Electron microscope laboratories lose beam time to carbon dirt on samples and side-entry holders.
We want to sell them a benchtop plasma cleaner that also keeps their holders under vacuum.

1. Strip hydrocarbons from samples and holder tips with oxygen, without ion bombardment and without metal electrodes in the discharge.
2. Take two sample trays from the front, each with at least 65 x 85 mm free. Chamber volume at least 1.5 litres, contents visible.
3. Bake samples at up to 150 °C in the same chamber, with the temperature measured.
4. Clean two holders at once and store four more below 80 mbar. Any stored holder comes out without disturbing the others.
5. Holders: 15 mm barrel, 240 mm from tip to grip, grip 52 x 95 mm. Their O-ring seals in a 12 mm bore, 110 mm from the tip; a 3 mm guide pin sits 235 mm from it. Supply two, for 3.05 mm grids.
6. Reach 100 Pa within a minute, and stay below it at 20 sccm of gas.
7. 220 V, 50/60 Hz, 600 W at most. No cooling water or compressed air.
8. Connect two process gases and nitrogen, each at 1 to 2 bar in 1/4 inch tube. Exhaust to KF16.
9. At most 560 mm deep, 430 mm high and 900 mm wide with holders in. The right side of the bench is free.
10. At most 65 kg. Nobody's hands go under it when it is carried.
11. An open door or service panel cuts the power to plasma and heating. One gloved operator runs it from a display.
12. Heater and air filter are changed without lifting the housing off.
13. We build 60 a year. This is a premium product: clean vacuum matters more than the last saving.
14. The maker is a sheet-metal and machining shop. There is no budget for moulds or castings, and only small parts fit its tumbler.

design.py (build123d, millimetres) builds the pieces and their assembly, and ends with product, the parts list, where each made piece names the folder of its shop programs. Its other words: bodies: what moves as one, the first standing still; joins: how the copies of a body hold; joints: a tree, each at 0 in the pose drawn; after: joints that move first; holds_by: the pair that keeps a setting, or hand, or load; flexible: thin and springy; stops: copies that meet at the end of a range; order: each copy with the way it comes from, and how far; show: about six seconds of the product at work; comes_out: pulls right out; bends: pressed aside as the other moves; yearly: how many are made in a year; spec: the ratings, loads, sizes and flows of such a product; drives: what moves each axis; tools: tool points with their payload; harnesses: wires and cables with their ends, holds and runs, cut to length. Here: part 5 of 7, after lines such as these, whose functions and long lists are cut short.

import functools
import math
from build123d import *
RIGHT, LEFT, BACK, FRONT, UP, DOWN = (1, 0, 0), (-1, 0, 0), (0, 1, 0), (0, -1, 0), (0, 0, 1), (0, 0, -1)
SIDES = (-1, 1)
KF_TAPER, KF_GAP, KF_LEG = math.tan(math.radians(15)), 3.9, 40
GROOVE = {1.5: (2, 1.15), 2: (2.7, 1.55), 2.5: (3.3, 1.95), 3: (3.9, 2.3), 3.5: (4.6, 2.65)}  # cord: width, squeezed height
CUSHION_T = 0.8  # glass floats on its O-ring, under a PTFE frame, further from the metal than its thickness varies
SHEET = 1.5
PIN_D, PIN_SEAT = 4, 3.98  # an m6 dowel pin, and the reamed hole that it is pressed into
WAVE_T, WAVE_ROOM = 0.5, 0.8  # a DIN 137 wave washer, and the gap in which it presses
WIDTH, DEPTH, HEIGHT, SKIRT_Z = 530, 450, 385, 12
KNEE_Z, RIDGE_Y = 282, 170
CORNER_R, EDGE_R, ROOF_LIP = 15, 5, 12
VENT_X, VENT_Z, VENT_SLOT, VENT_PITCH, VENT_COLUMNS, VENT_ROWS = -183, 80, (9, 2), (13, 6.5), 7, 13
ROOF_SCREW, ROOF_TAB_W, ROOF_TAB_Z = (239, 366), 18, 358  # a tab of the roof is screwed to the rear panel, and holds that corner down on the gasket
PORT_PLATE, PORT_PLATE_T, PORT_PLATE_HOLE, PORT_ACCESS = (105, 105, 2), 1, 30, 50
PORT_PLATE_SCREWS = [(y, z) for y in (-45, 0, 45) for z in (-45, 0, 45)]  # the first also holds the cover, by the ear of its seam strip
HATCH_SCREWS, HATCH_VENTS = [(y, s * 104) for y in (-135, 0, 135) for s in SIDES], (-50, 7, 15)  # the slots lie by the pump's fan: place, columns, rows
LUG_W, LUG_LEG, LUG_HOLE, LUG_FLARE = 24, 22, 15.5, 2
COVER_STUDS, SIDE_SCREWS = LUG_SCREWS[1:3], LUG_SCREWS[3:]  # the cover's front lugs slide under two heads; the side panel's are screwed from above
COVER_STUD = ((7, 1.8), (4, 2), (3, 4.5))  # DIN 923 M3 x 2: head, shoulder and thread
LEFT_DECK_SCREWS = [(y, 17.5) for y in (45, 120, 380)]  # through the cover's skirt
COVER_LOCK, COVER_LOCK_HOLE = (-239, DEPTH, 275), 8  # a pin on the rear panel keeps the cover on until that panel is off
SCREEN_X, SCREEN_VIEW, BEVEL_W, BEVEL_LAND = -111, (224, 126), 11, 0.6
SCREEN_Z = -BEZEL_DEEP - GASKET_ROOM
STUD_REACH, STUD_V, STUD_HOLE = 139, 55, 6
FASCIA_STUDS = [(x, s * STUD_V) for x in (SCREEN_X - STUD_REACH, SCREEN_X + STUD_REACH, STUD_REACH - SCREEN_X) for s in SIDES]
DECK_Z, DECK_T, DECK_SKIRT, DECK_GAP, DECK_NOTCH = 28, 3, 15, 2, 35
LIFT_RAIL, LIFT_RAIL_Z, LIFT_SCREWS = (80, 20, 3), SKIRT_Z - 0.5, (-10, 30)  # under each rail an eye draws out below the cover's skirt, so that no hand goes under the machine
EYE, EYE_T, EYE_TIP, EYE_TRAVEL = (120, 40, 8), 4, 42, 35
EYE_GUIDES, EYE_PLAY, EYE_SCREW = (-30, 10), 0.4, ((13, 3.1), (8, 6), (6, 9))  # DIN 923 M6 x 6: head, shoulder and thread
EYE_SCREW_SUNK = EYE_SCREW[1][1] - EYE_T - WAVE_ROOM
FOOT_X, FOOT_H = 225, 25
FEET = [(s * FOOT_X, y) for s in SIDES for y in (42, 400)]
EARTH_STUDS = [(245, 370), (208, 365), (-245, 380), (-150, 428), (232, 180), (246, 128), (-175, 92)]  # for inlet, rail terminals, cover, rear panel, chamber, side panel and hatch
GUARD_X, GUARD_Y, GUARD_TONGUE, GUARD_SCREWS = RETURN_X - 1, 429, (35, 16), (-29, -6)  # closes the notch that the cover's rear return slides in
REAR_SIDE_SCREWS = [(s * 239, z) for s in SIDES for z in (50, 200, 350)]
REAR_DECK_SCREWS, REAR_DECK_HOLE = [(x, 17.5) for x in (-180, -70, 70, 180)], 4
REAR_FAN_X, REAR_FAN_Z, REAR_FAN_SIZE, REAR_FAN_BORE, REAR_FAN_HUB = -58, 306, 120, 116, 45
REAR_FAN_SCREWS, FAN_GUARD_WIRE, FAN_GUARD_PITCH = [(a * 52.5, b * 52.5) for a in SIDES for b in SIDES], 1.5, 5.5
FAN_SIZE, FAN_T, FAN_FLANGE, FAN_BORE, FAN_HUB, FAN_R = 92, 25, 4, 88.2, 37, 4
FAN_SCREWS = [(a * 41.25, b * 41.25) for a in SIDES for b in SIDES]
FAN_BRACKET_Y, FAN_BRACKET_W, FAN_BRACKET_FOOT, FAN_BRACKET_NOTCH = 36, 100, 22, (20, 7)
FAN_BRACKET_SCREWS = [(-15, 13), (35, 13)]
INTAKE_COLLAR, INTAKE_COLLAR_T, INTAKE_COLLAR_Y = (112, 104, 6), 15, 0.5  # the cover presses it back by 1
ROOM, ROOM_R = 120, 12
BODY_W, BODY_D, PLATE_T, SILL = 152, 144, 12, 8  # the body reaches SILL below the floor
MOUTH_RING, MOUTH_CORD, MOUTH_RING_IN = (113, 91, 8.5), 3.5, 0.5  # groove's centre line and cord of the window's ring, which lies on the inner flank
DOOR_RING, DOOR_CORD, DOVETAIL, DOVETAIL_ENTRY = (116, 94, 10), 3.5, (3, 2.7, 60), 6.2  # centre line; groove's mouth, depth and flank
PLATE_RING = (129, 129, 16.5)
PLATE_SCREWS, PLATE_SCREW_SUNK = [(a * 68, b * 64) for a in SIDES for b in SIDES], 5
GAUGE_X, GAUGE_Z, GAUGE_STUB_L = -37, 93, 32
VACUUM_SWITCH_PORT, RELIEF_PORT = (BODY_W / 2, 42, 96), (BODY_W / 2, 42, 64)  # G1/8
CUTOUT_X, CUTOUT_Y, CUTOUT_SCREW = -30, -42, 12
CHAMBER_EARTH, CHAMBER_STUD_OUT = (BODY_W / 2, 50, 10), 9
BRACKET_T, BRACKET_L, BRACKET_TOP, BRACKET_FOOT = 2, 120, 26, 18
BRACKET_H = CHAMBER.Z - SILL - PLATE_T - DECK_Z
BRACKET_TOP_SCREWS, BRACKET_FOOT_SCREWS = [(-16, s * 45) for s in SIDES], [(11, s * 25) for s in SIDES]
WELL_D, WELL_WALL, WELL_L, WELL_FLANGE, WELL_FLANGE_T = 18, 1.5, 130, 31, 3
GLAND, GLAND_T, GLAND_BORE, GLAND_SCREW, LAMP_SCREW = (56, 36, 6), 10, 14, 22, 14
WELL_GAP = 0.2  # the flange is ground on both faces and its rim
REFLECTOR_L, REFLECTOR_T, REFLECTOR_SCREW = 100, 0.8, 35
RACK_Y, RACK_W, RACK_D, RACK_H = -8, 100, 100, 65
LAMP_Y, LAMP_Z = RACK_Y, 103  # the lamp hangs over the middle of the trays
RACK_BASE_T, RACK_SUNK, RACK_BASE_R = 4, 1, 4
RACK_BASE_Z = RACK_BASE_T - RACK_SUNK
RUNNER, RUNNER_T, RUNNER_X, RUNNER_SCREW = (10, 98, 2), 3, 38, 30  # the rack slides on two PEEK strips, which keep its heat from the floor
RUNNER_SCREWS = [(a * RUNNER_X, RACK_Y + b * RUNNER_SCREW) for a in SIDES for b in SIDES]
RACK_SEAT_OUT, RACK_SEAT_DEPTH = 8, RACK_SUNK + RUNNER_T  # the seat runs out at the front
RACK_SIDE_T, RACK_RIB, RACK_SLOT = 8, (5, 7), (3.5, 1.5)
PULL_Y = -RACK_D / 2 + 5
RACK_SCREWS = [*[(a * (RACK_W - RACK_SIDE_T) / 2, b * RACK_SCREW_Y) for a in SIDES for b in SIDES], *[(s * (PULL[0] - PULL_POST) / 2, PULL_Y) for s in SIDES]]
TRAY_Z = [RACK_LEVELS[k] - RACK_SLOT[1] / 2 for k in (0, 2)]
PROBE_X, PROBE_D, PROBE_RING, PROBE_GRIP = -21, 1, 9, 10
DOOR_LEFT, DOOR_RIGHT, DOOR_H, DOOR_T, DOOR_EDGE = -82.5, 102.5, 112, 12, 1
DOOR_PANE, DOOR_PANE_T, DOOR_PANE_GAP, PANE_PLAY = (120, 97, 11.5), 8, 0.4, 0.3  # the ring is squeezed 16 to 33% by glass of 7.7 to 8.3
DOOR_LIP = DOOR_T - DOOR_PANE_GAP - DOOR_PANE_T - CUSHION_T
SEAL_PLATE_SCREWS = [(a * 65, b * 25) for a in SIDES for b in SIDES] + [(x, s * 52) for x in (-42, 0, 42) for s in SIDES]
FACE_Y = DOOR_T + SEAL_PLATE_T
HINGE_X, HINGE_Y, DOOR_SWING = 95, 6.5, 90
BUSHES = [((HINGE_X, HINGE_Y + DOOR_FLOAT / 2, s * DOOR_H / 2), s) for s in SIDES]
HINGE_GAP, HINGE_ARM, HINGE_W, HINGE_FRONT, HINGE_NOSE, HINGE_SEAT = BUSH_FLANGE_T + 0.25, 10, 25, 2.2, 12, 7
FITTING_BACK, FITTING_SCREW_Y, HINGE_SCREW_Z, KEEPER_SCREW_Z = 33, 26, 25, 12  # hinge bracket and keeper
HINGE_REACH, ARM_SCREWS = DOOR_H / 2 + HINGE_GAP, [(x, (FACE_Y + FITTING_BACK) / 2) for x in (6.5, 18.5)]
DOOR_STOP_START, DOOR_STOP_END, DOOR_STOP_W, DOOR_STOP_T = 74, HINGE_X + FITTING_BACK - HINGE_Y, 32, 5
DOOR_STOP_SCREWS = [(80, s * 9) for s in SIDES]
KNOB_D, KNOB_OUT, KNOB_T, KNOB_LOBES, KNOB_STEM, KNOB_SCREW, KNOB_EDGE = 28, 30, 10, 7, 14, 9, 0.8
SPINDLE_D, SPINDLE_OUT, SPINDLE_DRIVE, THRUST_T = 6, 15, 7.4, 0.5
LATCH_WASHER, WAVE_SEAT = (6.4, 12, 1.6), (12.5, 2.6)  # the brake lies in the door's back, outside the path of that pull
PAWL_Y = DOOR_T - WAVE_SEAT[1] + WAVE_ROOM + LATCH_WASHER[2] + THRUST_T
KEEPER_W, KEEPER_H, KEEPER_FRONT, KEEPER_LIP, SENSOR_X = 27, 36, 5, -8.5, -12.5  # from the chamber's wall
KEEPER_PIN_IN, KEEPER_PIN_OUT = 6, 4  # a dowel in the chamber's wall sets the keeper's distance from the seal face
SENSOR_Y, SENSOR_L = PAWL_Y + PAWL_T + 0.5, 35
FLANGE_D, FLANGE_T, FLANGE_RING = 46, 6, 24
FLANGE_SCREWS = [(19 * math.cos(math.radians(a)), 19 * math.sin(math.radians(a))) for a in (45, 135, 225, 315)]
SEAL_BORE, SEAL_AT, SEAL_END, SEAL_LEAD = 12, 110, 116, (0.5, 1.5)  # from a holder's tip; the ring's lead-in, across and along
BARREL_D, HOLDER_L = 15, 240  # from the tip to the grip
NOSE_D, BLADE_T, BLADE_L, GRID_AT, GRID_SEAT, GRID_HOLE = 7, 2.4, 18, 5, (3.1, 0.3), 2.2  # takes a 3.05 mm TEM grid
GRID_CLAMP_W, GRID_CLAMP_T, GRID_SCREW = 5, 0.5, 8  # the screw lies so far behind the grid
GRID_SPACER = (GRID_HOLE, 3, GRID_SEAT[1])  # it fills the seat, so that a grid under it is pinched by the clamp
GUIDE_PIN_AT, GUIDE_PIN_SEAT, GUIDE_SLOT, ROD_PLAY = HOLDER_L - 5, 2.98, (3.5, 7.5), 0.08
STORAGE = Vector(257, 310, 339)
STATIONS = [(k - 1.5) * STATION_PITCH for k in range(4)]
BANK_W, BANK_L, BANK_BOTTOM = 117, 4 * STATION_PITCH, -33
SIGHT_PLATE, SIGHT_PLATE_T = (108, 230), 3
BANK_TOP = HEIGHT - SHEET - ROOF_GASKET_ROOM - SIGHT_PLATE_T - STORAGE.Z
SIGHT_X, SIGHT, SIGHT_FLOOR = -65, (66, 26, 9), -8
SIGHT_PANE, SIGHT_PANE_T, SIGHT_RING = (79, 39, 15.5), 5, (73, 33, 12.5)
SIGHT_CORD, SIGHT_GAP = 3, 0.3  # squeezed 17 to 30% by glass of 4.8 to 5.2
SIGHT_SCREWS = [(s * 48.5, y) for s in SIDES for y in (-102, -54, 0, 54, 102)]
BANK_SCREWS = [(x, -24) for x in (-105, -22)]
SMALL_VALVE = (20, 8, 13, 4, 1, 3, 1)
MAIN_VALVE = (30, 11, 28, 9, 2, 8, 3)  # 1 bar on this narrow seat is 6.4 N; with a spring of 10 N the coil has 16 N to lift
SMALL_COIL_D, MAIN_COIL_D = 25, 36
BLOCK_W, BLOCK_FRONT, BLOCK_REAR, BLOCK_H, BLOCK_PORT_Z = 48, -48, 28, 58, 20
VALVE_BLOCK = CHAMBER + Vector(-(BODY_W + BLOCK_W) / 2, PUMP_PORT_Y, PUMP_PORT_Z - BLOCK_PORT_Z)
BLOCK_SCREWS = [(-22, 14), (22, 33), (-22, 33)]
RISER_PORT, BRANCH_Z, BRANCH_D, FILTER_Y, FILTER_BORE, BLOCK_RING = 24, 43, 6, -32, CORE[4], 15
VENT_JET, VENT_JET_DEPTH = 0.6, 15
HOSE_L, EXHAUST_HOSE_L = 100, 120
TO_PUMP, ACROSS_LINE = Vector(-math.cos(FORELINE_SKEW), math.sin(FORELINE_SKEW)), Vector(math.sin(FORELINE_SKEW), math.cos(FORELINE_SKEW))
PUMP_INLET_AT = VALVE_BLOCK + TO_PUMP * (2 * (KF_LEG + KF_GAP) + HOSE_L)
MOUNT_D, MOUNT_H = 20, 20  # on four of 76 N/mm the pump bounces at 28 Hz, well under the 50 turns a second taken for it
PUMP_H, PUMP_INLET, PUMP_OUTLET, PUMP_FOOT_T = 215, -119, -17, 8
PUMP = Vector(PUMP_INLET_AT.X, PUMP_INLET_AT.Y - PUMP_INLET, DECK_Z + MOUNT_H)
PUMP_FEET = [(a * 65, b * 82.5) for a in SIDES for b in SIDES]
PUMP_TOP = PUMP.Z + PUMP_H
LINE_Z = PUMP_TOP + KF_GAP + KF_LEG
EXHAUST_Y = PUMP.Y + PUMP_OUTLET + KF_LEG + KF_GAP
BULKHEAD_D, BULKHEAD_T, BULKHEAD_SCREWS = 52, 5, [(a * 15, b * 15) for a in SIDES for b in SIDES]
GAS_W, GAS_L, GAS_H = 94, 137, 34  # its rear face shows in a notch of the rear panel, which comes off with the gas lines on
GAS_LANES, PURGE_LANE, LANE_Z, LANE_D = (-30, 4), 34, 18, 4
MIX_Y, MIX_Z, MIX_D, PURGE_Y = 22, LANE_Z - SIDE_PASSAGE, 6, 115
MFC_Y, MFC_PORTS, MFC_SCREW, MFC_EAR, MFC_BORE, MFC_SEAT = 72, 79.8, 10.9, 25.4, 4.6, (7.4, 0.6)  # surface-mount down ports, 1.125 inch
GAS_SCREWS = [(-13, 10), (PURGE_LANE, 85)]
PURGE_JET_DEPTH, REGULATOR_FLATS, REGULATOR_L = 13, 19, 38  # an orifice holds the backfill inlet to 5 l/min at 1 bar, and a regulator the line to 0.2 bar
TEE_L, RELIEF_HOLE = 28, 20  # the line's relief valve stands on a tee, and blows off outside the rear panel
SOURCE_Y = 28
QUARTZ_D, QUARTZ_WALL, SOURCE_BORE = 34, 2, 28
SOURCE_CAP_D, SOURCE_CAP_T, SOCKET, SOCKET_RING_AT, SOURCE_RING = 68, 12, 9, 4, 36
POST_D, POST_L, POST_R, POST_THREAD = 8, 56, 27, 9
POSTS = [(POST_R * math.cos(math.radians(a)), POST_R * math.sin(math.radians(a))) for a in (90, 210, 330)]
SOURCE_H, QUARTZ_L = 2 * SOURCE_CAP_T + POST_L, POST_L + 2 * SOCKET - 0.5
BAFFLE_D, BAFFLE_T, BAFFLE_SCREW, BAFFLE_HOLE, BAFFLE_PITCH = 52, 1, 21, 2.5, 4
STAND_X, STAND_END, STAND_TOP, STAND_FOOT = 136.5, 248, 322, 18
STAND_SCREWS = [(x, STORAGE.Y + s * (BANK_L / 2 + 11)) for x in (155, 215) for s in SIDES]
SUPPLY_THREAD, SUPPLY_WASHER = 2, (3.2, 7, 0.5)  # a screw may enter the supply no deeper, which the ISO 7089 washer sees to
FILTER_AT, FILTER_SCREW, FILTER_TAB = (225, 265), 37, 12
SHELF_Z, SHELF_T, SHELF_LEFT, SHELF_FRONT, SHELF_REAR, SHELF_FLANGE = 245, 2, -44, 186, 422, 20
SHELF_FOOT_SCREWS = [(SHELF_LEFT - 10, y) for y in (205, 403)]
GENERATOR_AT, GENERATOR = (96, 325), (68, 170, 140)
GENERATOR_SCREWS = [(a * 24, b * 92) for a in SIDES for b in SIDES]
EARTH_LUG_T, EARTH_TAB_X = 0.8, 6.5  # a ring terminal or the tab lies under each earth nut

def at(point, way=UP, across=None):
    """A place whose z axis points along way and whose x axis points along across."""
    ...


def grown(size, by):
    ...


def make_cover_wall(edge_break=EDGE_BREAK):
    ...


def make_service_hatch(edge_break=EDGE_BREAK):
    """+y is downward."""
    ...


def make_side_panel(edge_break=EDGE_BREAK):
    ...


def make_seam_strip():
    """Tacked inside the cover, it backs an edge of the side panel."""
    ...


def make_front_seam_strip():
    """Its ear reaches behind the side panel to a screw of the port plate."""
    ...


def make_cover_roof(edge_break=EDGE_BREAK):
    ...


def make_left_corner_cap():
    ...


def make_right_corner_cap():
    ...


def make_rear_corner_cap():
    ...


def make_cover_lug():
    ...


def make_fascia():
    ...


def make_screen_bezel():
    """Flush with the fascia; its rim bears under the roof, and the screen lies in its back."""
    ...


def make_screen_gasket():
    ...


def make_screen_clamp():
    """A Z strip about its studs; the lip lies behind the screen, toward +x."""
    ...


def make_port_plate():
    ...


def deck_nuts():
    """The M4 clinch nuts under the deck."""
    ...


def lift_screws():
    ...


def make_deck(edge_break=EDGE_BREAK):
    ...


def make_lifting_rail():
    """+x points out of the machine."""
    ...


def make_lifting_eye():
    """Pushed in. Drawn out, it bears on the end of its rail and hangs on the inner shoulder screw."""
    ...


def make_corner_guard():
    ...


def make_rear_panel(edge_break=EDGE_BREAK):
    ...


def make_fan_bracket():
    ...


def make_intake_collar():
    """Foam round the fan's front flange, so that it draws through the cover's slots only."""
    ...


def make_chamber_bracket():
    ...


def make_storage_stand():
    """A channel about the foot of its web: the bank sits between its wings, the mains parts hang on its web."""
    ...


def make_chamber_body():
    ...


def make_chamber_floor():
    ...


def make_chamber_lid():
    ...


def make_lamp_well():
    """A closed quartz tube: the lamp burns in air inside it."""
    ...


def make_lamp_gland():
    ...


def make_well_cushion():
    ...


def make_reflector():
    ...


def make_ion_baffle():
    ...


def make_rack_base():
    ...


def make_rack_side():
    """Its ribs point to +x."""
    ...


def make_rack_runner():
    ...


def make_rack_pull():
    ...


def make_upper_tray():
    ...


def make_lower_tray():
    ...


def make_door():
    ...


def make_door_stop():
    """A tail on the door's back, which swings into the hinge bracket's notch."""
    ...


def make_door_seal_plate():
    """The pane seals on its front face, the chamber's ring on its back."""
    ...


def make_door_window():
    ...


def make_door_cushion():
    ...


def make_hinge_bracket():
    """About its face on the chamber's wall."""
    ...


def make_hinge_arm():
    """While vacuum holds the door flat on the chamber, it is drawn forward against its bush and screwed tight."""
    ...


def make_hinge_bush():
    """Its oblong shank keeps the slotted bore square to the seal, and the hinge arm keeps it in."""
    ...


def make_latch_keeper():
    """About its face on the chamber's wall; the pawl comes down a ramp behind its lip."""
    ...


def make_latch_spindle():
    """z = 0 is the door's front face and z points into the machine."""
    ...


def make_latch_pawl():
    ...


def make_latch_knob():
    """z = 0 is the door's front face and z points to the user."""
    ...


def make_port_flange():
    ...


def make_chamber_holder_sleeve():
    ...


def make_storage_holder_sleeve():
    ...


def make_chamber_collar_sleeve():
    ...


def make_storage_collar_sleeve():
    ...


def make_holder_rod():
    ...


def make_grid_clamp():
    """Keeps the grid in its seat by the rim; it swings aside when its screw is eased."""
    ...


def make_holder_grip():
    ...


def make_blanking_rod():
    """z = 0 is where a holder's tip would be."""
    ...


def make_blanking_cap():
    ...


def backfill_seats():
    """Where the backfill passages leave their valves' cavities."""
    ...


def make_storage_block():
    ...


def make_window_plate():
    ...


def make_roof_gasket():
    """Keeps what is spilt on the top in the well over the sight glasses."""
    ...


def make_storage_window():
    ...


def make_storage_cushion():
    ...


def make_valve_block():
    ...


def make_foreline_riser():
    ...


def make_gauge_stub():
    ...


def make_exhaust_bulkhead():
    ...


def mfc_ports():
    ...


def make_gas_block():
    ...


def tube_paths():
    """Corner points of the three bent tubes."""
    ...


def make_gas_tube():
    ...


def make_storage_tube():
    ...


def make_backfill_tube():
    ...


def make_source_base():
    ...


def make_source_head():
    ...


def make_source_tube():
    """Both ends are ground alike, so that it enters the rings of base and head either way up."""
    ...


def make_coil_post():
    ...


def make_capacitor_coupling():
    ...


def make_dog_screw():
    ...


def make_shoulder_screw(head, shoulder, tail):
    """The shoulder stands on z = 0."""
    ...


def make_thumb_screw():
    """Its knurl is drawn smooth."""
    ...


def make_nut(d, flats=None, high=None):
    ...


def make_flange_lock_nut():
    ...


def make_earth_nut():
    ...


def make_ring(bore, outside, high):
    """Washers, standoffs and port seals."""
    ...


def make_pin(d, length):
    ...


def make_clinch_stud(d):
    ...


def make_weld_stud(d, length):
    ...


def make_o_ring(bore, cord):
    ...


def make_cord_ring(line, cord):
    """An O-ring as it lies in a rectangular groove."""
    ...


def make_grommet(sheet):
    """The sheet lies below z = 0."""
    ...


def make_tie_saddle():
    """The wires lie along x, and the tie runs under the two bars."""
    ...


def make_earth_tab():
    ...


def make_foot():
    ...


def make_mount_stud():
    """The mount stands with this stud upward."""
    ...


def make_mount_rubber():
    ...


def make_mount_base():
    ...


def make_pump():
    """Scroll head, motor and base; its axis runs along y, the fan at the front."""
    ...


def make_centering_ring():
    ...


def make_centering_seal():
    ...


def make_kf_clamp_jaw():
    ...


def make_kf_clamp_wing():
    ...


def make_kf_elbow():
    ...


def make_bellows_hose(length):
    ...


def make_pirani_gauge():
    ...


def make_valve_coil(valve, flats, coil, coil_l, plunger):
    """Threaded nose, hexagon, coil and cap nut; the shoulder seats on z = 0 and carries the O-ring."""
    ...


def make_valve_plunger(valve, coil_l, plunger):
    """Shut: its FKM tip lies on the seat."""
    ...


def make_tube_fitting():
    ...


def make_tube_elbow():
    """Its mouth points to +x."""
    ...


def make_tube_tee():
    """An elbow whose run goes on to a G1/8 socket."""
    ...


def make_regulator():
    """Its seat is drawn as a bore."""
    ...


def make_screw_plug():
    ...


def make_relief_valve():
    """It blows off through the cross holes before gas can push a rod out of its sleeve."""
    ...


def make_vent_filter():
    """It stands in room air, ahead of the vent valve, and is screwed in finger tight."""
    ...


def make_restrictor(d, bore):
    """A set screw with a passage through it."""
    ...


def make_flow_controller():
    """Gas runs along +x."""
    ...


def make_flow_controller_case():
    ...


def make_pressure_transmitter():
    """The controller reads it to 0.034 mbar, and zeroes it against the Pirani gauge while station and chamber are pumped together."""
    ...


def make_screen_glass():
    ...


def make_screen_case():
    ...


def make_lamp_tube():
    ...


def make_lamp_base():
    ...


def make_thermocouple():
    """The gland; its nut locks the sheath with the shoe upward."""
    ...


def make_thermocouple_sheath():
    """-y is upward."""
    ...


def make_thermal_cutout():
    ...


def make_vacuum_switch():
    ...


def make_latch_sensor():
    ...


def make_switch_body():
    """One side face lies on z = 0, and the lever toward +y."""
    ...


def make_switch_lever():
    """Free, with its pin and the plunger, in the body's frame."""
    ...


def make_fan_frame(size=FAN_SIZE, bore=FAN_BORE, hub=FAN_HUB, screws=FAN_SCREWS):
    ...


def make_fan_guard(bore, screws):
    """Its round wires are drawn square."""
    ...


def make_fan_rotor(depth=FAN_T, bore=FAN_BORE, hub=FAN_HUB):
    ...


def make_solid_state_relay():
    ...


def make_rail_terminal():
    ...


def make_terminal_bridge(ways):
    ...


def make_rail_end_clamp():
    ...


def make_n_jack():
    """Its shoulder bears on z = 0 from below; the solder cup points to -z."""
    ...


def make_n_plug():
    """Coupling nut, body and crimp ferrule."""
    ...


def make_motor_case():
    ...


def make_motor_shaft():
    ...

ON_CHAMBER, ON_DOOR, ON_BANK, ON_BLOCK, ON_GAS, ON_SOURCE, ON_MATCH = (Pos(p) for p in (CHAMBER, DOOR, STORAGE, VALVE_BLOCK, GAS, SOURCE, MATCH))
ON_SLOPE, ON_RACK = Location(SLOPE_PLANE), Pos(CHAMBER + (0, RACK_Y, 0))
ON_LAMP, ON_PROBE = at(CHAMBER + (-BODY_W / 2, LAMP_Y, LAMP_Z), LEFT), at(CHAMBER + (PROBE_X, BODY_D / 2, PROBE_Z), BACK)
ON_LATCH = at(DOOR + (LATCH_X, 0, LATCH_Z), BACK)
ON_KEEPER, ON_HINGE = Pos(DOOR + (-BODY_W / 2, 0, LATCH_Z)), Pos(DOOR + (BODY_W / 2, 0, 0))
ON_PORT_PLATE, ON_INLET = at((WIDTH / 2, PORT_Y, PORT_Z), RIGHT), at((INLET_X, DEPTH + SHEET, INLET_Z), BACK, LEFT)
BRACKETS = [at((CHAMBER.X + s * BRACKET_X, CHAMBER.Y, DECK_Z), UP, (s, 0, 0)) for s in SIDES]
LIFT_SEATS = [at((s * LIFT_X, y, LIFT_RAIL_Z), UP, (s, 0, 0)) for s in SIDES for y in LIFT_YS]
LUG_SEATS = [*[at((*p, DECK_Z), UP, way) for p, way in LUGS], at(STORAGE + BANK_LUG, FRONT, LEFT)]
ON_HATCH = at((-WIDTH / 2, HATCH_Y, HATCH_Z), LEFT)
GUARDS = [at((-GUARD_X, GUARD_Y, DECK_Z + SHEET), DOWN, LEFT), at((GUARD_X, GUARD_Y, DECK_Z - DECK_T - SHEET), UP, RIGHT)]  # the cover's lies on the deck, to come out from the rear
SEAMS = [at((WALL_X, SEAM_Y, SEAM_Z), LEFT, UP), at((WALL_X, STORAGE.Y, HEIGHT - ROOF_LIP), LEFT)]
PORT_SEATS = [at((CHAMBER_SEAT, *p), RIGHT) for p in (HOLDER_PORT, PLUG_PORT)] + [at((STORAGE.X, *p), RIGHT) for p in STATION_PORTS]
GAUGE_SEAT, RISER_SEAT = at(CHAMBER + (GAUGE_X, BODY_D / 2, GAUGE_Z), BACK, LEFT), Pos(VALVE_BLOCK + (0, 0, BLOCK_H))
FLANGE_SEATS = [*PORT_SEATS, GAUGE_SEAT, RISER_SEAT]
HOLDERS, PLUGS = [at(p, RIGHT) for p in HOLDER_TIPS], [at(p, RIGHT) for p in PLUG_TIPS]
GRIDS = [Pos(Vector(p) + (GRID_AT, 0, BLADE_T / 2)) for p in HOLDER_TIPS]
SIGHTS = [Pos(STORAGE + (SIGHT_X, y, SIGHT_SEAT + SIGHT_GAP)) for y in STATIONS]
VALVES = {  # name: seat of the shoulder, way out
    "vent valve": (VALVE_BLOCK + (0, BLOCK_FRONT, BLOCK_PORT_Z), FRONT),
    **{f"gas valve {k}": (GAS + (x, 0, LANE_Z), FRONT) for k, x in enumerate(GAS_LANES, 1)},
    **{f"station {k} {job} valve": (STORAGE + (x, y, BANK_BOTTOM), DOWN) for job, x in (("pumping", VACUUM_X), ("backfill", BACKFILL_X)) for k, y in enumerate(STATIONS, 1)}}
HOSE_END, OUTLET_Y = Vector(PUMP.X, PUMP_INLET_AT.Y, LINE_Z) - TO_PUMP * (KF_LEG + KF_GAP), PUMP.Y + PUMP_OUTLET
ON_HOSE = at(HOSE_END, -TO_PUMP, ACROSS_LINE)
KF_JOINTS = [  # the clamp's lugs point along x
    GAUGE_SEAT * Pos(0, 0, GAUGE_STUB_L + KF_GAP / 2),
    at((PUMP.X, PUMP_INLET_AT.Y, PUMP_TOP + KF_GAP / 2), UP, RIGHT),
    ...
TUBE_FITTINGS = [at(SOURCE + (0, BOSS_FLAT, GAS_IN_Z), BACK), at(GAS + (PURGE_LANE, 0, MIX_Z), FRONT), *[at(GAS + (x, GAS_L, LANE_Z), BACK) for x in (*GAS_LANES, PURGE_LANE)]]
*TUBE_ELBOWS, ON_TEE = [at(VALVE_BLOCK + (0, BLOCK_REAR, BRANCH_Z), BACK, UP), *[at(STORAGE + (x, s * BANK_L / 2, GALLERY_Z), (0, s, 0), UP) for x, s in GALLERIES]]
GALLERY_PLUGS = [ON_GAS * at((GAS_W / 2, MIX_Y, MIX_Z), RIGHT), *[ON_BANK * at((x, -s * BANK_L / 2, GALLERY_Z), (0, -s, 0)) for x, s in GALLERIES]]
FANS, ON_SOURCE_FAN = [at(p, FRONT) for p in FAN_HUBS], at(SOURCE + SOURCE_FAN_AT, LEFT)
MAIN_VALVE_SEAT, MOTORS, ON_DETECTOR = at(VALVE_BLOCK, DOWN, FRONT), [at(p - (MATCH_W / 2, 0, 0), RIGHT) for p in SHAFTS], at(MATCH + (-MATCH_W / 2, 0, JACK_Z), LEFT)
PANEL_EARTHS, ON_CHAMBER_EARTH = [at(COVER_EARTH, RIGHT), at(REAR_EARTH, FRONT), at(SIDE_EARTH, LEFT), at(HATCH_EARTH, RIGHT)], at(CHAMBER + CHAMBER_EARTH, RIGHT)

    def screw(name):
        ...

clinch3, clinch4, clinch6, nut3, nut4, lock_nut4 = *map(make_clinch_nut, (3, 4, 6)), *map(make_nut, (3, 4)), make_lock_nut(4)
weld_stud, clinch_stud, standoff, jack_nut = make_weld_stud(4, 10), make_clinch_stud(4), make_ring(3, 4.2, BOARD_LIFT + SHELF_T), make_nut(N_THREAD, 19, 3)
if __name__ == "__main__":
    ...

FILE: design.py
    rear_cap, lug, cover_stud, screen_clamp, foot = make_rear_corner_cap(), make_cover_lug(), make_shoulder_screw(*COVER_STUD), make_screen_clamp(), make_foot()
    runner, thrust_washer, grid_spacer, backfill_restrictor = make_rack_runner(), make_ring(6.2, 9.5, THRUST_T), make_ring(*GRID_SPACER), make_restrictor(3, 1.3)
    lifting_rail, lifting_eye, eye_screw, eye_washer = make_lifting_rail(), make_lifting_eye(), make_shoulder_screw(*EYE_SCREW), make_ring(8.4, 16, WAVE_T)
    bracket, rack_side, plate_ring, hinge_bush, hinge_pin = make_chamber_bracket(), make_rack_side(), make_cord_ring(PLATE_RING, 3), make_hinge_bush(), make_pin(PIN_D, 16)
    port_flange, flange_ring, rod_ring, collar_tube = make_port_flange(), make_o_ring(FLANGE_RING, 2), make_o_ring(9.5, 1.5), make_storage_collar_sleeve()
    holder_rod, grip, guide_pin, blanking_rod, blanking_cap = make_holder_rod(), make_holder_grip(), make_pin(3, 10), make_blanking_rod(), make_blanking_cap()
    pane, cushion, pane_ring, transmitter = make_storage_window(), make_storage_cushion(), make_cord_ring(SIGHT_RING, SIGHT_CORD), make_pressure_transmitter()
    valve_coil, valve_plunger, valve_ring = make_valve_coil(SMALL_VALVE, 27, SMALL_COIL_D, 30, 9), make_valve_plunger(SMALL_VALVE, 30, 9), make_o_ring(21, 1.5)
    fitting, tube_elbow, flow_controller, port_seal = make_tube_fitting(), make_tube_elbow(), make_flow_controller(), make_ring(4.6, 7.2, 1.5)
    flow_case, end_clamp, hinge_arm, grid_clamp, screw_plug = make_flow_controller_case(), make_rail_end_clamp(), make_hinge_arm(), make_grid_clamp(), make_screw_plug()
    mount_base, mount_rubber, mount_stud, kf_elbow = make_mount_base(), make_mount_rubber(), make_mount_stud(), make_kf_elbow()
    mount_nut, supply_washer = make_flange_lock_nut(), make_ring(*SUPPLY_WASHER)
    kf_ring, kf_seal, kf_jaw, kf_wing = make_centering_ring(), make_centering_seal(), make_kf_clamp_jaw(), make_kf_clamp_wing()
    post, tube_ring, jack, n_plug, coupling = make_coil_post(), make_o_ring(QUARTZ_D - 0.5, 2), make_n_jack(), make_n_plug(), make_capacitor_coupling()
    motor_case, motor_shaft, thumb_screw = make_motor_case(), make_motor_shaft(), make_thumb_screw()
    relay, terminal, earth_tab = make_solid_state_relay(), make_rail_terminal(), make_earth_tab()
    switch_body, switch_lever, switch_stud = make_switch_body(), make_switch_lever(), make_clinch_stud(3)
    web_grommet, saddle, supply_bridge, earth_nut, corner_guard = make_grommet(SHEET), make_tie_saddle(), make_terminal_bridge(3), make_earth_nut(), make_corner_guard()
    deck_screw_seats = [
        *[(b * Pos(*p, BRACKET_T)).position for b in BRACKETS for p in BRACKET_FOOT_SCREWS],
        *[(GENERATOR_AT[0] + x, GENERATOR_AT[1] + y, DECK_Z + 2) for x, y in GENERATOR_SCREWS],
        *[(*p, DECK_Z + SHEET) for p in STAND_SCREWS],
        *[(*p, DECK_Z + SHELF_T) for p in SHELF_FOOT_SCREWS],
        *[(VENT_X + x, FAN_BRACKET_Y + y, DECK_Z + SHEET) for x, y in FAN_BRACKET_SCREWS],
        *[(FILTER_AT[0], FILTER_AT[1] + s * FILTER_SCREW, DECK_Z + 1) for s in SIDES]]

    assembly = Compound(children=[
        # Chassis
        Pos() * make_deck(),  # Deck-1
        *[Pos(*p, FOOT_H) * foot for p in FEET],  # Foot
        *[at((*p, FOOT_H - 7), DOWN) * screw("Foot screw") for p in FEET],  # Foot screw
        *[Pos(*p, DECK_Z) * clinch6 for p in FEET],  # Foot nut
        *[place * lifting_rail for place in LIFT_SEATS],  # Lifting rail
        *[at((*p, LIFT_RAIL_Z), DOWN) * screw("Lifting rail screw") for p in lift_screws()],  # Lifting rail screw
        *[place * Pos(0, 0, -EYE_T) * lifting_eye for place in LIFT_SEATS],  # Lifting eye
        *[place * Pos(x, 0, -EYE_T - (WAVE_ROOM + WAVE_T) / 2) * eye_washer for place in LIFT_SEATS for x in EYE_GUIDES],  # Eye wave washer
        *[place * at((x, 0, EYE_SCREW_SUNK), DOWN) * eye_screw for place in LIFT_SEATS for x in EYE_GUIDES],  # Eye shoulder screw
        *[Pos(p) * screw("Deck screw") for p in deck_screw_seats],  # Deck screw
        *[at((*p, DECK_Z - DECK_T), DOWN) * clinch4 for p in deck_nuts()],  # Deck nut
        *[Pos(*p, DECK_Z - DECK_T) * clinch_stud for p in EARTH_STUDS],  # Earth stud
        *[Pos(*p, DECK_Z + EARTH_LUG_T) * earth_nut for p in EARTH_STUDS],  # Earth nut
        *[place * corner_guard for place in GUARDS],  # Corner guard
        *[place * at((x, 0, 0), DOWN) * screw("Guard screw") for place in GUARDS for x in GUARD_SCREWS],  # Guard screw
        Pos() * make_rear_panel(),  # Rear panel-1
        *[at((x, DEPTH + SHEET, z), BACK) * screw("Rear screw") for x, z in [*REAR_SIDE_SCREWS, ROOF_SCREW]],  # Rear screw
        *[at((x, DEPTH + SHEET, z), BACK) * screw("Skirt screw") for x, z in REAR_DECK_SCREWS],  # Skirt screw
        *[at((-WIDTH / 2, *p), LEFT) * screw("Skirt screw") for p in LEFT_DECK_SCREWS],  # Skirt screw
        at(COVER_LOCK, FRONT) * make_weld_stud(5, 30),  # Cover lock pin-1
        Pos(VENT_X, FAN_BRACKET_Y, DECK_Z) * make_fan_bracket(),  # Fan bracket-1
        FANS[0] * make_fan_frame(),  # Fan frame-1
        FANS[0] * make_fan_rotor(),  # Fan rotor-1
        FANS[1] * make_fan_frame(REAR_FAN_SIZE, REAR_FAN_BORE, REAR_FAN_HUB, REAR_FAN_SCREWS),  # Exhaust fan frame-1
        FANS[1] * make_fan_rotor(FAN_T, REAR_FAN_BORE, REAR_FAN_HUB),  # Exhaust fan rotor-1
        FANS[0] * at((0, 0, -SHEET), DOWN) * make_fan_guard(FAN_BORE, FAN_SCREWS),  # Intake fan guard-1
        FANS[1] * at((0, 0, -SHEET), DOWN) * make_fan_guard(REAR_FAN_BORE, REAR_FAN_SCREWS),  # Fan guard-1
        *[place * at((*p, -SHEET - FAN_GUARD_WIRE), DOWN) * screw("Fan screw") for place, holes in zip(FANS, (FAN_SCREWS, REAR_FAN_SCREWS)) for p in holes],  # Fan screw
        *[place * Pos(*p, FAN_FLANGE) * lock_nut4 for place, holes in zip(FANS, (FAN_SCREWS, REAR_FAN_SCREWS)) for p in holes],  # Fan nut
        at((VENT_X, INTAKE_COLLAR_Y, VENT_Z), BACK) * make_intake_collar(),  # Intake collar-1

        # Cover
        Pos() * make_cover_wall(),  # Cover wall-1
        Pos() * make_cover_roof(),  # Cover roof-1
        Pos() * make_side_panel(),  # Side panel-1
        SEAMS[0] * make_front_seam_strip(),  # Front seam strip-1
        SEAMS[1] * make_seam_strip(),  # Seam strip-1
        ON_HATCH * make_service_hatch(),  # Service hatch-1
        *[ON_HATCH * Pos(*p, SHEET) * screw("Hatch screw") for p in HATCH_SCREWS],  # Hatch screw
        *[ON_HATCH * at((*p, -SHEET), DOWN) * clinch3 for p in HATCH_SCREWS],  # Hatch nut
        Pos(CORNER_R - WIDTH / 2, CORNER_R, KNEE_Z - ROOF_LIP) * make_left_corner_cap(),  # Left corner cap-1
        Pos(WIDTH / 2 - CORNER_R, CORNER_R, KNEE_Z - ROOF_LIP) * make_right_corner_cap(),  # Right corner cap-1
        *[at((s * (WIDTH / 2 - CORNER_R), DEPTH - CORNER_R, HEIGHT - ROOF_LIP), UP, way) * rear_cap for s, way in zip(SIDES, (BACK, RIGHT))],  # Rear corner cap
        *[place * lug for place in LUG_SEATS],  # Cover lug
        *[Pos(*p, DECK_Z) * cover_stud for p in COVER_STUDS],  # Cover shoulder screw
        *[at((*p, DECK_Z - DECK_T), DOWN) * clinch4 for p in SIDE_SCREWS],  # Lug nut
        *[Pos(*p, DECK_Z + SHEET) * screw("Cover screw") for p in SIDE_SCREWS],  # Cover screw
        LUG_SEATS[-1] * Pos(LUG_HOLE, 0, SHEET) * screw("Cover screw"),  # Cover screw-3
        *[at((x, DEPTH - SHEET, z), FRONT) * clinch4 for x, z in [*REAR_SIDE_SCREWS, ROOF_SCREW]],  # Rear nut
        *[place * weld_stud for place in PANEL_EARTHS],  # Cover earth stud
        *[place * Pos(0, 0, 1) * earth_tab for place in PANEL_EARTHS[1::2]],  # Earth tab
        *[place * Pos(0, 0, 1 + EARTH_LUG_T) * earth_nut for place in PANEL_EARTHS],  # Earth nut
        ON_PORT_PLATE * make_port_plate(),  # Port plate-1
        *[ON_PORT_PLATE * Pos(*p, PORT_PLATE_T) * screw("Port plate screw") for p in PORT_PLATE_SCREWS],  # Port plate screw
        *[ON_PORT_PLATE * at((*p, -SHEET * (1 if k else 2)), DOWN) * clinch3 for k, p in enumerate(PORT_PLATE_SCREWS)],  # Port plate nut
        ON_SLOPE * make_fascia(),  # Fascia-1
        *[ON_SLOPE * at((*p, 0), DOWN) * weld_stud for p in FASCIA_STUDS],  # Fascia stud
        *[ON_SLOPE * at((*p, -SHEET * (2 if k < 4 else 1)), DOWN) * nut4 for k, p in enumerate(FASCIA_STUDS)],  # Fascia nut
        ON_SLOPE * Pos(SCREEN_X, 0) * make_screen_bezel(),  # Screen bezel-1
        ON_SLOPE * Pos(SCREEN_X, 0, SCREEN_Z) * make_screen_gasket(),  # Screen gasket-1
        ON_SLOPE * Pos(SCREEN_X, 0, SCREEN_Z) * make_screen_glass(),  # Touchscreen-1
        ON_SLOPE * Pos(SCREEN_X, 0, SCREEN_Z) * make_screen_case(),  # Touchscreen case-1
        *[ON_SLOPE * at((SCREEN_X + s * STUD_REACH, 0, -SHEET), UP, (-s, 0, 0)) * screen_clamp for s in SIDES],  # Screen clamp

        # Chamber
        ON_CHAMBER * make_chamber_body(),  # Chamber body-1
        ON_CHAMBER * make_chamber_floor(),  # Chamber floor-1
        ON_CHAMBER * Pos(0, 0, ROOM) * make_chamber_lid(),  # Chamber lid-1
        *[ON_CHAMBER * Pos(0, 0, z) * plate_ring for z in (-SILL - GROOVE[3][1] / 2, ROOM + GROOVE[3][1] / 2)],  # Chamber O-ring
        *[ON_CHAMBER * at((*p, PLATE_SCREW_SUNK - SILL - PLATE_T), DOWN) * screw("Floor screw") for p in PLATE_SCREWS],  # Floor screw
        *[ON_CHAMBER * Pos(*p, ROOM + PLATE_T - PLATE_SCREW_SUNK) * screw("Lid screw") for p in PLATE_SCREWS],  # Lid screw
        *[place * bracket for place in BRACKETS],  # Chamber bracket
        *[place * at((*p, BRACKET_H - BRACKET_T), DOWN) * screw("Bracket screw") for place in BRACKETS for p in BRACKET_TOP_SCREWS],  # Bracket screw
        ON_CHAMBER * Pos(0, SOURCE_Y, ROOM - BAFFLE_T) * make_ion_baffle(),  # Ion baffle-1
        *[ON_CHAMBER * at((s * BAFFLE_SCREW, SOURCE_Y, ROOM - BAFFLE_T), DOWN) * screw("Baffle screw") for s in SIDES],  # Baffle screw
        ON_CHAMBER * Pos(0, LAMP_Y, ROOM) * make_reflector(),  # Reflector-1
        *[ON_CHAMBER * at((s * REFLECTOR_SCREW, LAMP_Y, ROOM - REFLECTOR_T), DOWN) * screw("Reflector screw") for s in SIDES],  # Reflector screw
        ON_LAMP * at((0, 0, WELL_GAP), DOWN) * make_lamp_well(),  # Lamp well-1
        ON_LAMP * Pos(0, 0, WELL_GAP - GROOVE[2][1] / 2) * flange_ring,  # Well O-ring-1
        ON_LAMP * Pos(0, 0, WELL_GAP + WELL_FLANGE_T) * make_well_cushion(),  # Well cushion-1
        ON_LAMP * make_lamp_gland(),  # Lamp gland-1
        *[ON_LAMP * Pos(s * GLAND_SCREW, 0, GLAND_T) * screw("Gland screw") for s in SIDES],  # Gland screw
        ON_LAMP * Pos(0, 0, GLAND_T) * make_lamp_tube(),  # Heating lamp-1
        ON_LAMP * Pos(0, 0, GLAND_T) * make_lamp_base(),  # Lamp base-1
        *[ON_LAMP * Pos(0, s * LAMP_SCREW, GLAND_T + 3) * thumb_screw for s in SIDES],  # Lamp screw
        ON_PROBE * make_thermocouple(),  # Thermocouple-1
        ON_PROBE * make_thermocouple_sheath(),  # Thermocouple sheath-1
        ON_PROBE * Pos(0, 0, GROOVE[1.5][1] / 2) * make_o_ring(PROBE_RING, 1.5),  # Probe O-ring-1
        ON_CHAMBER * Pos(CUTOUT_X, CUTOUT_Y, ROOM + PLATE_T) * make_thermal_cutout(),  # Thermal cutout-1
        *[ON_CHAMBER * Pos(CUTOUT_X + s * CUTOUT_SCREW, CUTOUT_Y, ROOM + PLATE_T + 1) * screw("Cutout screw") for s in SIDES],  # Cutout screw
        ON_CHAMBER_EARTH * Pos(0, 0, CHAMBER_STUD_OUT) * screw("Chamber earth stud"),  # Chamber earth stud-1
        ON_CHAMBER_EARTH * Pos(0, 0, EARTH_LUG_T) * earth_nut,  # Earth nut-12
        GAUGE_SEAT * make_gauge_stub(),  # Gauge stub-1
        GAUGE_SEAT * Pos(0, 0, GAUGE_STUB_L + KF_GAP) * make_pirani_gauge(),  # Pirani gauge-1
        ON_CHAMBER * at(VACUUM_SWITCH_PORT, RIGHT) * make_vacuum_switch(),  # Vacuum switch-1
        ON_CHAMBER * at(RELIEF_PORT, RIGHT) * make_relief_valve(),  # Chamber relief valve-1

        # Sample rack
        ON_RACK * Pos(0, 0, -RACK_SUNK) * make_rack_base(),  # Rack base-1
        *[ON_RACK * at((s * (RACK_W - RACK_SIDE_T) / 2, 0, RACK_BASE_Z), UP, (-s, 0, 0)) * rack_side for s in SIDES],  # Rack side
        ON_RACK * Pos(0, PULL_Y, RACK_BASE_Z) * make_rack_pull(),  # Rack pull-1
        *[ON_RACK * at((*p, -RACK_SUNK), DOWN) * screw("Rack screw") for p in RACK_SCREWS],  # Rack screw
        *[ON_RACK * Pos(s * RUNNER_X, 0, -RACK_SEAT_DEPTH) * runner for s in SIDES],  # Rack runner
        *[ON_CHAMBER * Pos(*p, -RACK_SUNK) * screw("Rack screw") for p in RUNNER_SCREWS],  # Rack screw
        ON_RACK * Pos(0, 0, TRAY_Z[0]) * make_lower_tray(),  # Lower tray-1
        ON_RACK * Pos(0, 0, TRAY_Z[1]) * make_upper_tray(),  # Upper tray-1

        # Door
        ON_DOOR * make_door(),  # Door-1
        ON_DOOR * at((0, DOOR_LIP, 0), BACK) * make_door_cushion(),  # Door cushion-1
        ON_DOOR * at((0, DOOR_LIP + CUSHION_T, 0), BACK) * make_door_window(),  # Door window-1
        ON_DOOR * at((0, DOOR_T - DOOR_PANE_GAP + GROOVE[MOUTH_CORD][1] / 2, 0), BACK) * make_cord_ring(grown(MOUTH_RING, -MOUTH_RING_IN), MOUTH_CORD),  # Door window O-ring-1
        ON_DOOR * Pos(0, DOOR_T) * make_door_seal_plate(),  # Door seal plate-1
        *[ON_DOOR * at((x, FACE_Y, z), BACK) * screw("Seal plate screw") for x, z in SEAL_PLATE_SCREWS],  # Seal plate screw
        ON_DOOR * at((0, FACE_Y + DOVETAIL[1] / 2, 0), BACK) * make_cord_ring(DOOR_RING, DOOR_CORD),  # Door O-ring-1
        ON_DOOR * Pos(0, DOOR_T) * make_door_stop(),  # Door stop-1
        *[ON_DOOR * at((x, DOOR_T + DOOR_STOP_T, z), BACK) * screw("Door stop screw") for x, z in DOOR_STOP_SCREWS],  # Door stop screw
        ON_HINGE * make_hinge_bracket(),  # Hinge bracket-1
        *[ON_HINGE * at((HINGE_SEAT, FITTING_SCREW_Y, s * HINGE_SCREW_Z), RIGHT) * screw("Hinge screw") for s in SIDES],  # Hinge screw
        *[ON_HINGE * Pos(0, 0, z) * hinge_arm for z in (-HINGE_REACH - HINGE_ARM, HINGE_REACH)],  # Hinge arm
        *[ON_HINGE * at((*p, s * (HINGE_REACH + HINGE_ARM)), (0, 0, s)) * screw("Hinge arm screw") for s in SIDES for p in ARM_SCREWS],  # Hinge arm screw
        *[ON_DOOR * at(place, (0, 0, s)) * hinge_bush for place, s in BUSHES],  # Hinge bush
        *[ON_DOOR * at((HINGE_X, HINGE_Y, s * (HINGE_REACH + HINGE_ARM)), (0, 0, -s)) * hinge_pin for s in SIDES],  # Hinge pin
        ON_LATCH * make_latch_spindle(),  # Latch spindle-1
        ON_LATCH * Pos(0, 0, PAWL_Y) * make_latch_pawl(),  # Latch pawl-1
        *[ON_LATCH * Pos(0, 0, y - THRUST_T) * thrust_washer for y in (PAWL_Y, 0)],  # Thrust washer
        ON_LATCH * Pos(0, 0, DOOR_T - WAVE_SEAT[1] + WAVE_ROOM) * make_ring(*LATCH_WASHER),  # Latch washer-1
        ON_LATCH * Pos(0, 0, DOOR_T - WAVE_SEAT[1] + (WAVE_ROOM - WAVE_T) / 2) * make_ring(6.4, 12, WAVE_T),  # Wave washer-1
        ON_LATCH * at((0, 0, 0), DOWN) * make_latch_knob(),  # Latch knob-1

        ON_LATCH * at((0, KNOB_STEM / 2, -KNOB_SCREW), BACK) * make_dog_screw(),  # Knob set screw-1
        ON_KEEPER * make_latch_keeper(),  # Latch keeper-1
        *[ON_KEEPER * at((-KEEPER_W, FITTING_SCREW_Y, s * KEEPER_SCREW_Z), LEFT) * screw("Keeper screw") for s in SIDES],  # Keeper screw
        ON_KEEPER * at((KEEPER_PIN_IN, FITTING_SCREW_Y, 0), LEFT) * make_pin(PIN_D, KEEPER_PIN_IN + KEEPER_PIN_OUT),  # Keeper dowel-1
        ON_KEEPER * at((SENSOR_X, SENSOR_Y, 0), BACK) * make_latch_sensor(),  # Door interlock sensor-1
        ON_KEEPER * at((SENSOR_X, FITTING_BACK, 0), BACK) * make_nut(8, 13, 4),  # Sensor nut-1

        # Ports and rods
        *[place * port_flange for place in FLANGE_SEATS],  # Port flange
        *[place * Pos(0, 0, GROOVE[2][1] / 2) * flange_ring for place in FLANGE_SEATS],  # Flange O-ring
        *[place * Pos(*p, FLANGE_T) * screw("Flange screw") for place in FLANGE_SEATS for p in FLANGE_SCREWS],  # Flange screw
        PORT_SEATS[0] * make_chamber_holder_sleeve(),  # Chamber holder sleeve-1
        PORT_SEATS[1] * make_chamber_collar_sleeve(),  # Chamber collar sleeve-1
        *[place * collar_tube for place in PORT_SEATS[2:5]],  # Storage collar sleeve
        PORT_SEATS[5] * make_storage_holder_sleeve(),  # Storage holder sleeve-1
        *[place * holder_rod for place in HOLDERS],  # Holder rod
        *[place * Pos(0, 0, HOLDER_L) * grip for place in HOLDERS],  # Holder grip
        *[place * at((0, -1.5, GUIDE_PIN_AT), FRONT) * guide_pin for place in HOLDERS],  # Guide pin
        *[place * Pos(0, 0, -GRID_SEAT[1]) * grid_spacer for place in GRIDS],  # Grid washer
        *[place * grid_clamp for place in GRIDS],  # Grid clamp
        *[place * Pos(GRID_SCREW, 0, GRID_CLAMP_T) * screw("Grid screw") for place in GRIDS],  # Grid screw
        *[place * blanking_rod for place in PLUGS],  # Blanking rod
        *[place * Pos(0, 0, HOLDER_L) * blanking_cap for place in PLUGS],  # Blanking cap
        *[place * Pos(0, 0, SEAL_AT) * rod_ring for place in HOLDERS + PLUGS],  # Rod O-ring

        # Storage bank
        ON_BANK * make_storage_block(),  # Storage block-1
        *[place * Pos(0, 0, -GROOVE[SIGHT_CORD][1] / 2) * pane_ring for place in SIGHTS],  # Storage window O-ring
        *[place * pane for place in SIGHTS],  # Storage window
        *[place * Pos(0, 0, SIGHT_PANE_T) * cushion for place in SIGHTS],  # Storage cushion
        ON_BANK * Pos(SIGHT_X, 0, BANK_TOP) * make_window_plate(),  # Window plate-1
        *[ON_BANK * Pos(SIGHT_X + x, y, BANK_TOP + SIGHT_PLATE_T) * screw("Window plate screw") for x, y in SIGHT_SCREWS],  # Window plate screw
        ON_BANK * Pos(SIGHT_X, 0, BANK_TOP + SIGHT_PLATE_T) * make_roof_gasket(),  # Roof gasket-1
        *[ON_BANK * at((-BANK_W, y, 0), LEFT) * transmitter for y in STATIONS],  # Pressure transmitter
        Pos(STAND_X, STORAGE.Y, DECK_Z) * make_storage_stand(),  # Storage stand-1
        *[ON_BANK * at((x, s * (BANK_L / 2 + SHEET), z), (0, s, 0)) * screw("Bank screw") for s in SIDES for x, z in BANK_SCREWS],  # Bank screw

        # Valves and gas
        ON_BLOCK * make_valve_block(),  # Valve block-1
        ON_BLOCK * at(((BLOCK_W - GROOVE[2][1]) / 2, 0, BLOCK_PORT_Z), RIGHT) * make_o_ring(BLOCK_RING, 2),  # Valve block O-ring-1
        *[ON_BLOCK * at((-BLOCK_W / 2, *p), LEFT) * screw("Valve block screw") for p in BLOCK_SCREWS],  # Valve block screw
        MAIN_VALVE_SEAT * make_valve_coil(MAIN_VALVE, 38, MAIN_COIL_D, 44, 16),  # Pumping valve coil-1
        at(VALVE_BLOCK, DOWN) * make_valve_plunger(MAIN_VALVE, 44, 16),  # Pumping valve plunger-1
        ON_BLOCK * Pos(0, 0, -GROOVE[1.5][1] / 2) * make_o_ring(31, 1.5),  # Pumping valve O-ring-1
        *[at(*seat) * valve_coil for seat in VALVES.values()],  # Valve coil
        *[at(*seat) * valve_plunger for seat in VALVES.values()],  # Valve plunger
        *[at(*seat) * Pos(0, 0, GROOVE[1.5][1] / 2) * valve_ring for seat in VALVES.values()],  # Valve O-ring
        ON_BLOCK * Pos(0, FILTER_Y, BLOCK_H) * make_vent_filter(),  # Vent filter-1
        ON_BLOCK * Pos(0, FILTER_Y, BLOCK_H - VENT_JET_DEPTH) * make_restrictor(4, VENT_JET),  # Vent restrictor-1
        *[ON_BANK * at(p, DOWN) * backfill_restrictor for p in backfill_seats()],  # Backfill restrictor
        ON_GAS * make_gas_block(),  # Gas block-1
        *[ON_GAS * Pos(*p, GAS_H) * screw("Gas block screw") for p in GAS_SCREWS],  # Gas block screw
        *[place * screw_plug for place in GALLERY_PLUGS],  # Gallery plug
        ON_GAS * at((PURGE_LANE, GAS_L - PURGE_JET_DEPTH, LANE_Z), BACK) * make_restrictor(4, VENT_JET),  # Inlet restrictor-1
        ON_GAS * Pos(PURGE_LANE, PURGE_Y, GAS_H) * make_regulator(),  # Backfill regulator-1
        ON_TEE * make_tube_tee(),  # Tube tee-1
        ON_TEE * Pos(0, 0, TEE_L) * make_relief_valve(),  # Relief valve-1
        *[ON_GAS * at((x, MFC_Y, GAS_H), UP, FRONT) * flow_controller for x in GAS_LANES],  # Flow controller
        *[ON_GAS * at((x, MFC_Y, GAS_H), UP, FRONT) * flow_case for x in GAS_LANES],  # Flow controller case
        *[ON_GAS * Pos(*p, GAS_H - 0.75) * port_seal for p in mfc_ports()],  # Down port seal
        *[ON_GAS * Pos(x + s * MFC_SCREW, y, GAS_H + MFC_EAR) * screw("Flow controller screw") for x, y in mfc_ports() for s in SIDES],  # Flow controller screw
        *[place * fitting for place in [*TUBE_FITTINGS, ON_GAS * Pos(PURGE_LANE, PURGE_Y, GAS_H + REGULATOR_L)]],  # Tube fitting
        *[place * tube_elbow for place in TUBE_ELBOWS],  # Tube elbow
        Pos(tube_paths()["gas"][0]) * make_gas_tube(),  # Gas tube-1
        Pos(tube_paths()["storage"][0]) * make_storage_tube(),  # Storage tube-1
        Pos(tube_paths()["backfill"][0]) * make_backfill_tube(),  # Backfill tube-1

        # Pump and its lines
        Pos(PUMP) * make_pump(),  # Scroll pump-1
        *[at(PUMP + p, DOWN) * mount_base for p in PUMP_FEET],  # Pump mount base
        *[at(PUMP + p, DOWN) * mount_rubber for p in PUMP_FEET],  # Pump mount rubber
        *[at(PUMP + p, DOWN) * mount_stud for p in PUMP_FEET],  # Pump mount stud
        *[at(PUMP + (*p, -MOUNT_H - DECK_T), DOWN) * screw("Pump mount screw") for p in PUMP_FEET],  # Pump mount screw
        *[Pos(PUMP + (*p, PUMP_FOOT_T)) * mount_nut for p in PUMP_FEET],  # Pump mount nut
        *[at((x, y, PUMP_TOP + KF_GAP), UP, way) * kf_elbow for x, y, way in ((PUMP.X, PUMP_INLET_AT.Y, -TO_PUMP), (VALVE_BLOCK.X, VALVE_BLOCK.Y, TO_PUMP), (PUMP.X, OUTLET_Y, BACK))],  # KF elbow
        ON_HOSE * make_bellows_hose(HOSE_L),  # Foreline hose-1
        at((PUMP.X, EXHAUST_Y, LINE_Z), BACK) * make_bellows_hose(EXHAUST_HOSE_L),  # Exhaust hose-1
        RISER_SEAT * make_foreline_riser(),  # Foreline riser-1
        at((PUMP.X, DEPTH, LINE_Z), BACK) * make_exhaust_bulkhead(),  # Exhaust bulkhead-1
        *[at((PUMP.X + x, DEPTH + SHEET, LINE_Z + z), BACK) * screw("Bulkhead screw") for x, z in BULKHEAD_SCREWS],  # Bulkhead screw
        *[place * kf_ring for place in KF_JOINTS],  # Centering ring
        *[place * kf_seal for place in KF_JOINTS],  # Centering ring seal
        *[place * kf_jaw for place in KF_JOINTS],  # KF clamp half
        *[place * kf_wing for place in KF_JOINTS],  # KF clamp nut half

        # Plasma source
        ON_SOURCE * at((0, 0, SOURCE_CAP_T), DOWN, LEFT) * make_source_base(),  # Source base-1
        ON_SOURCE * Pos(0, 0, SOURCE_CAP_T + POST_L) * make_source_head(),  # Source head-1
        ON_SOURCE * Pos(0, 0, SOURCE_CAP_T - SOCKET) * make_source_tube(),  # Source tube-1
        ON_SOURCE * Pos(0, 0, GROOVE[2][1] / 2) * make_o_ring(SOURCE_RING, 2),  # Source O-ring-1
        *[ON_SOURCE * Pos(0, 0, SOURCE_H / 2 + s * (POST_L / 2 + SOCKET_RING_AT)) * tube_ring for s in SIDES],  # Tube O-ring
        *[ON_SOURCE * Pos(*p, SOURCE_CAP_T) * post for p in POSTS],  # Coil post
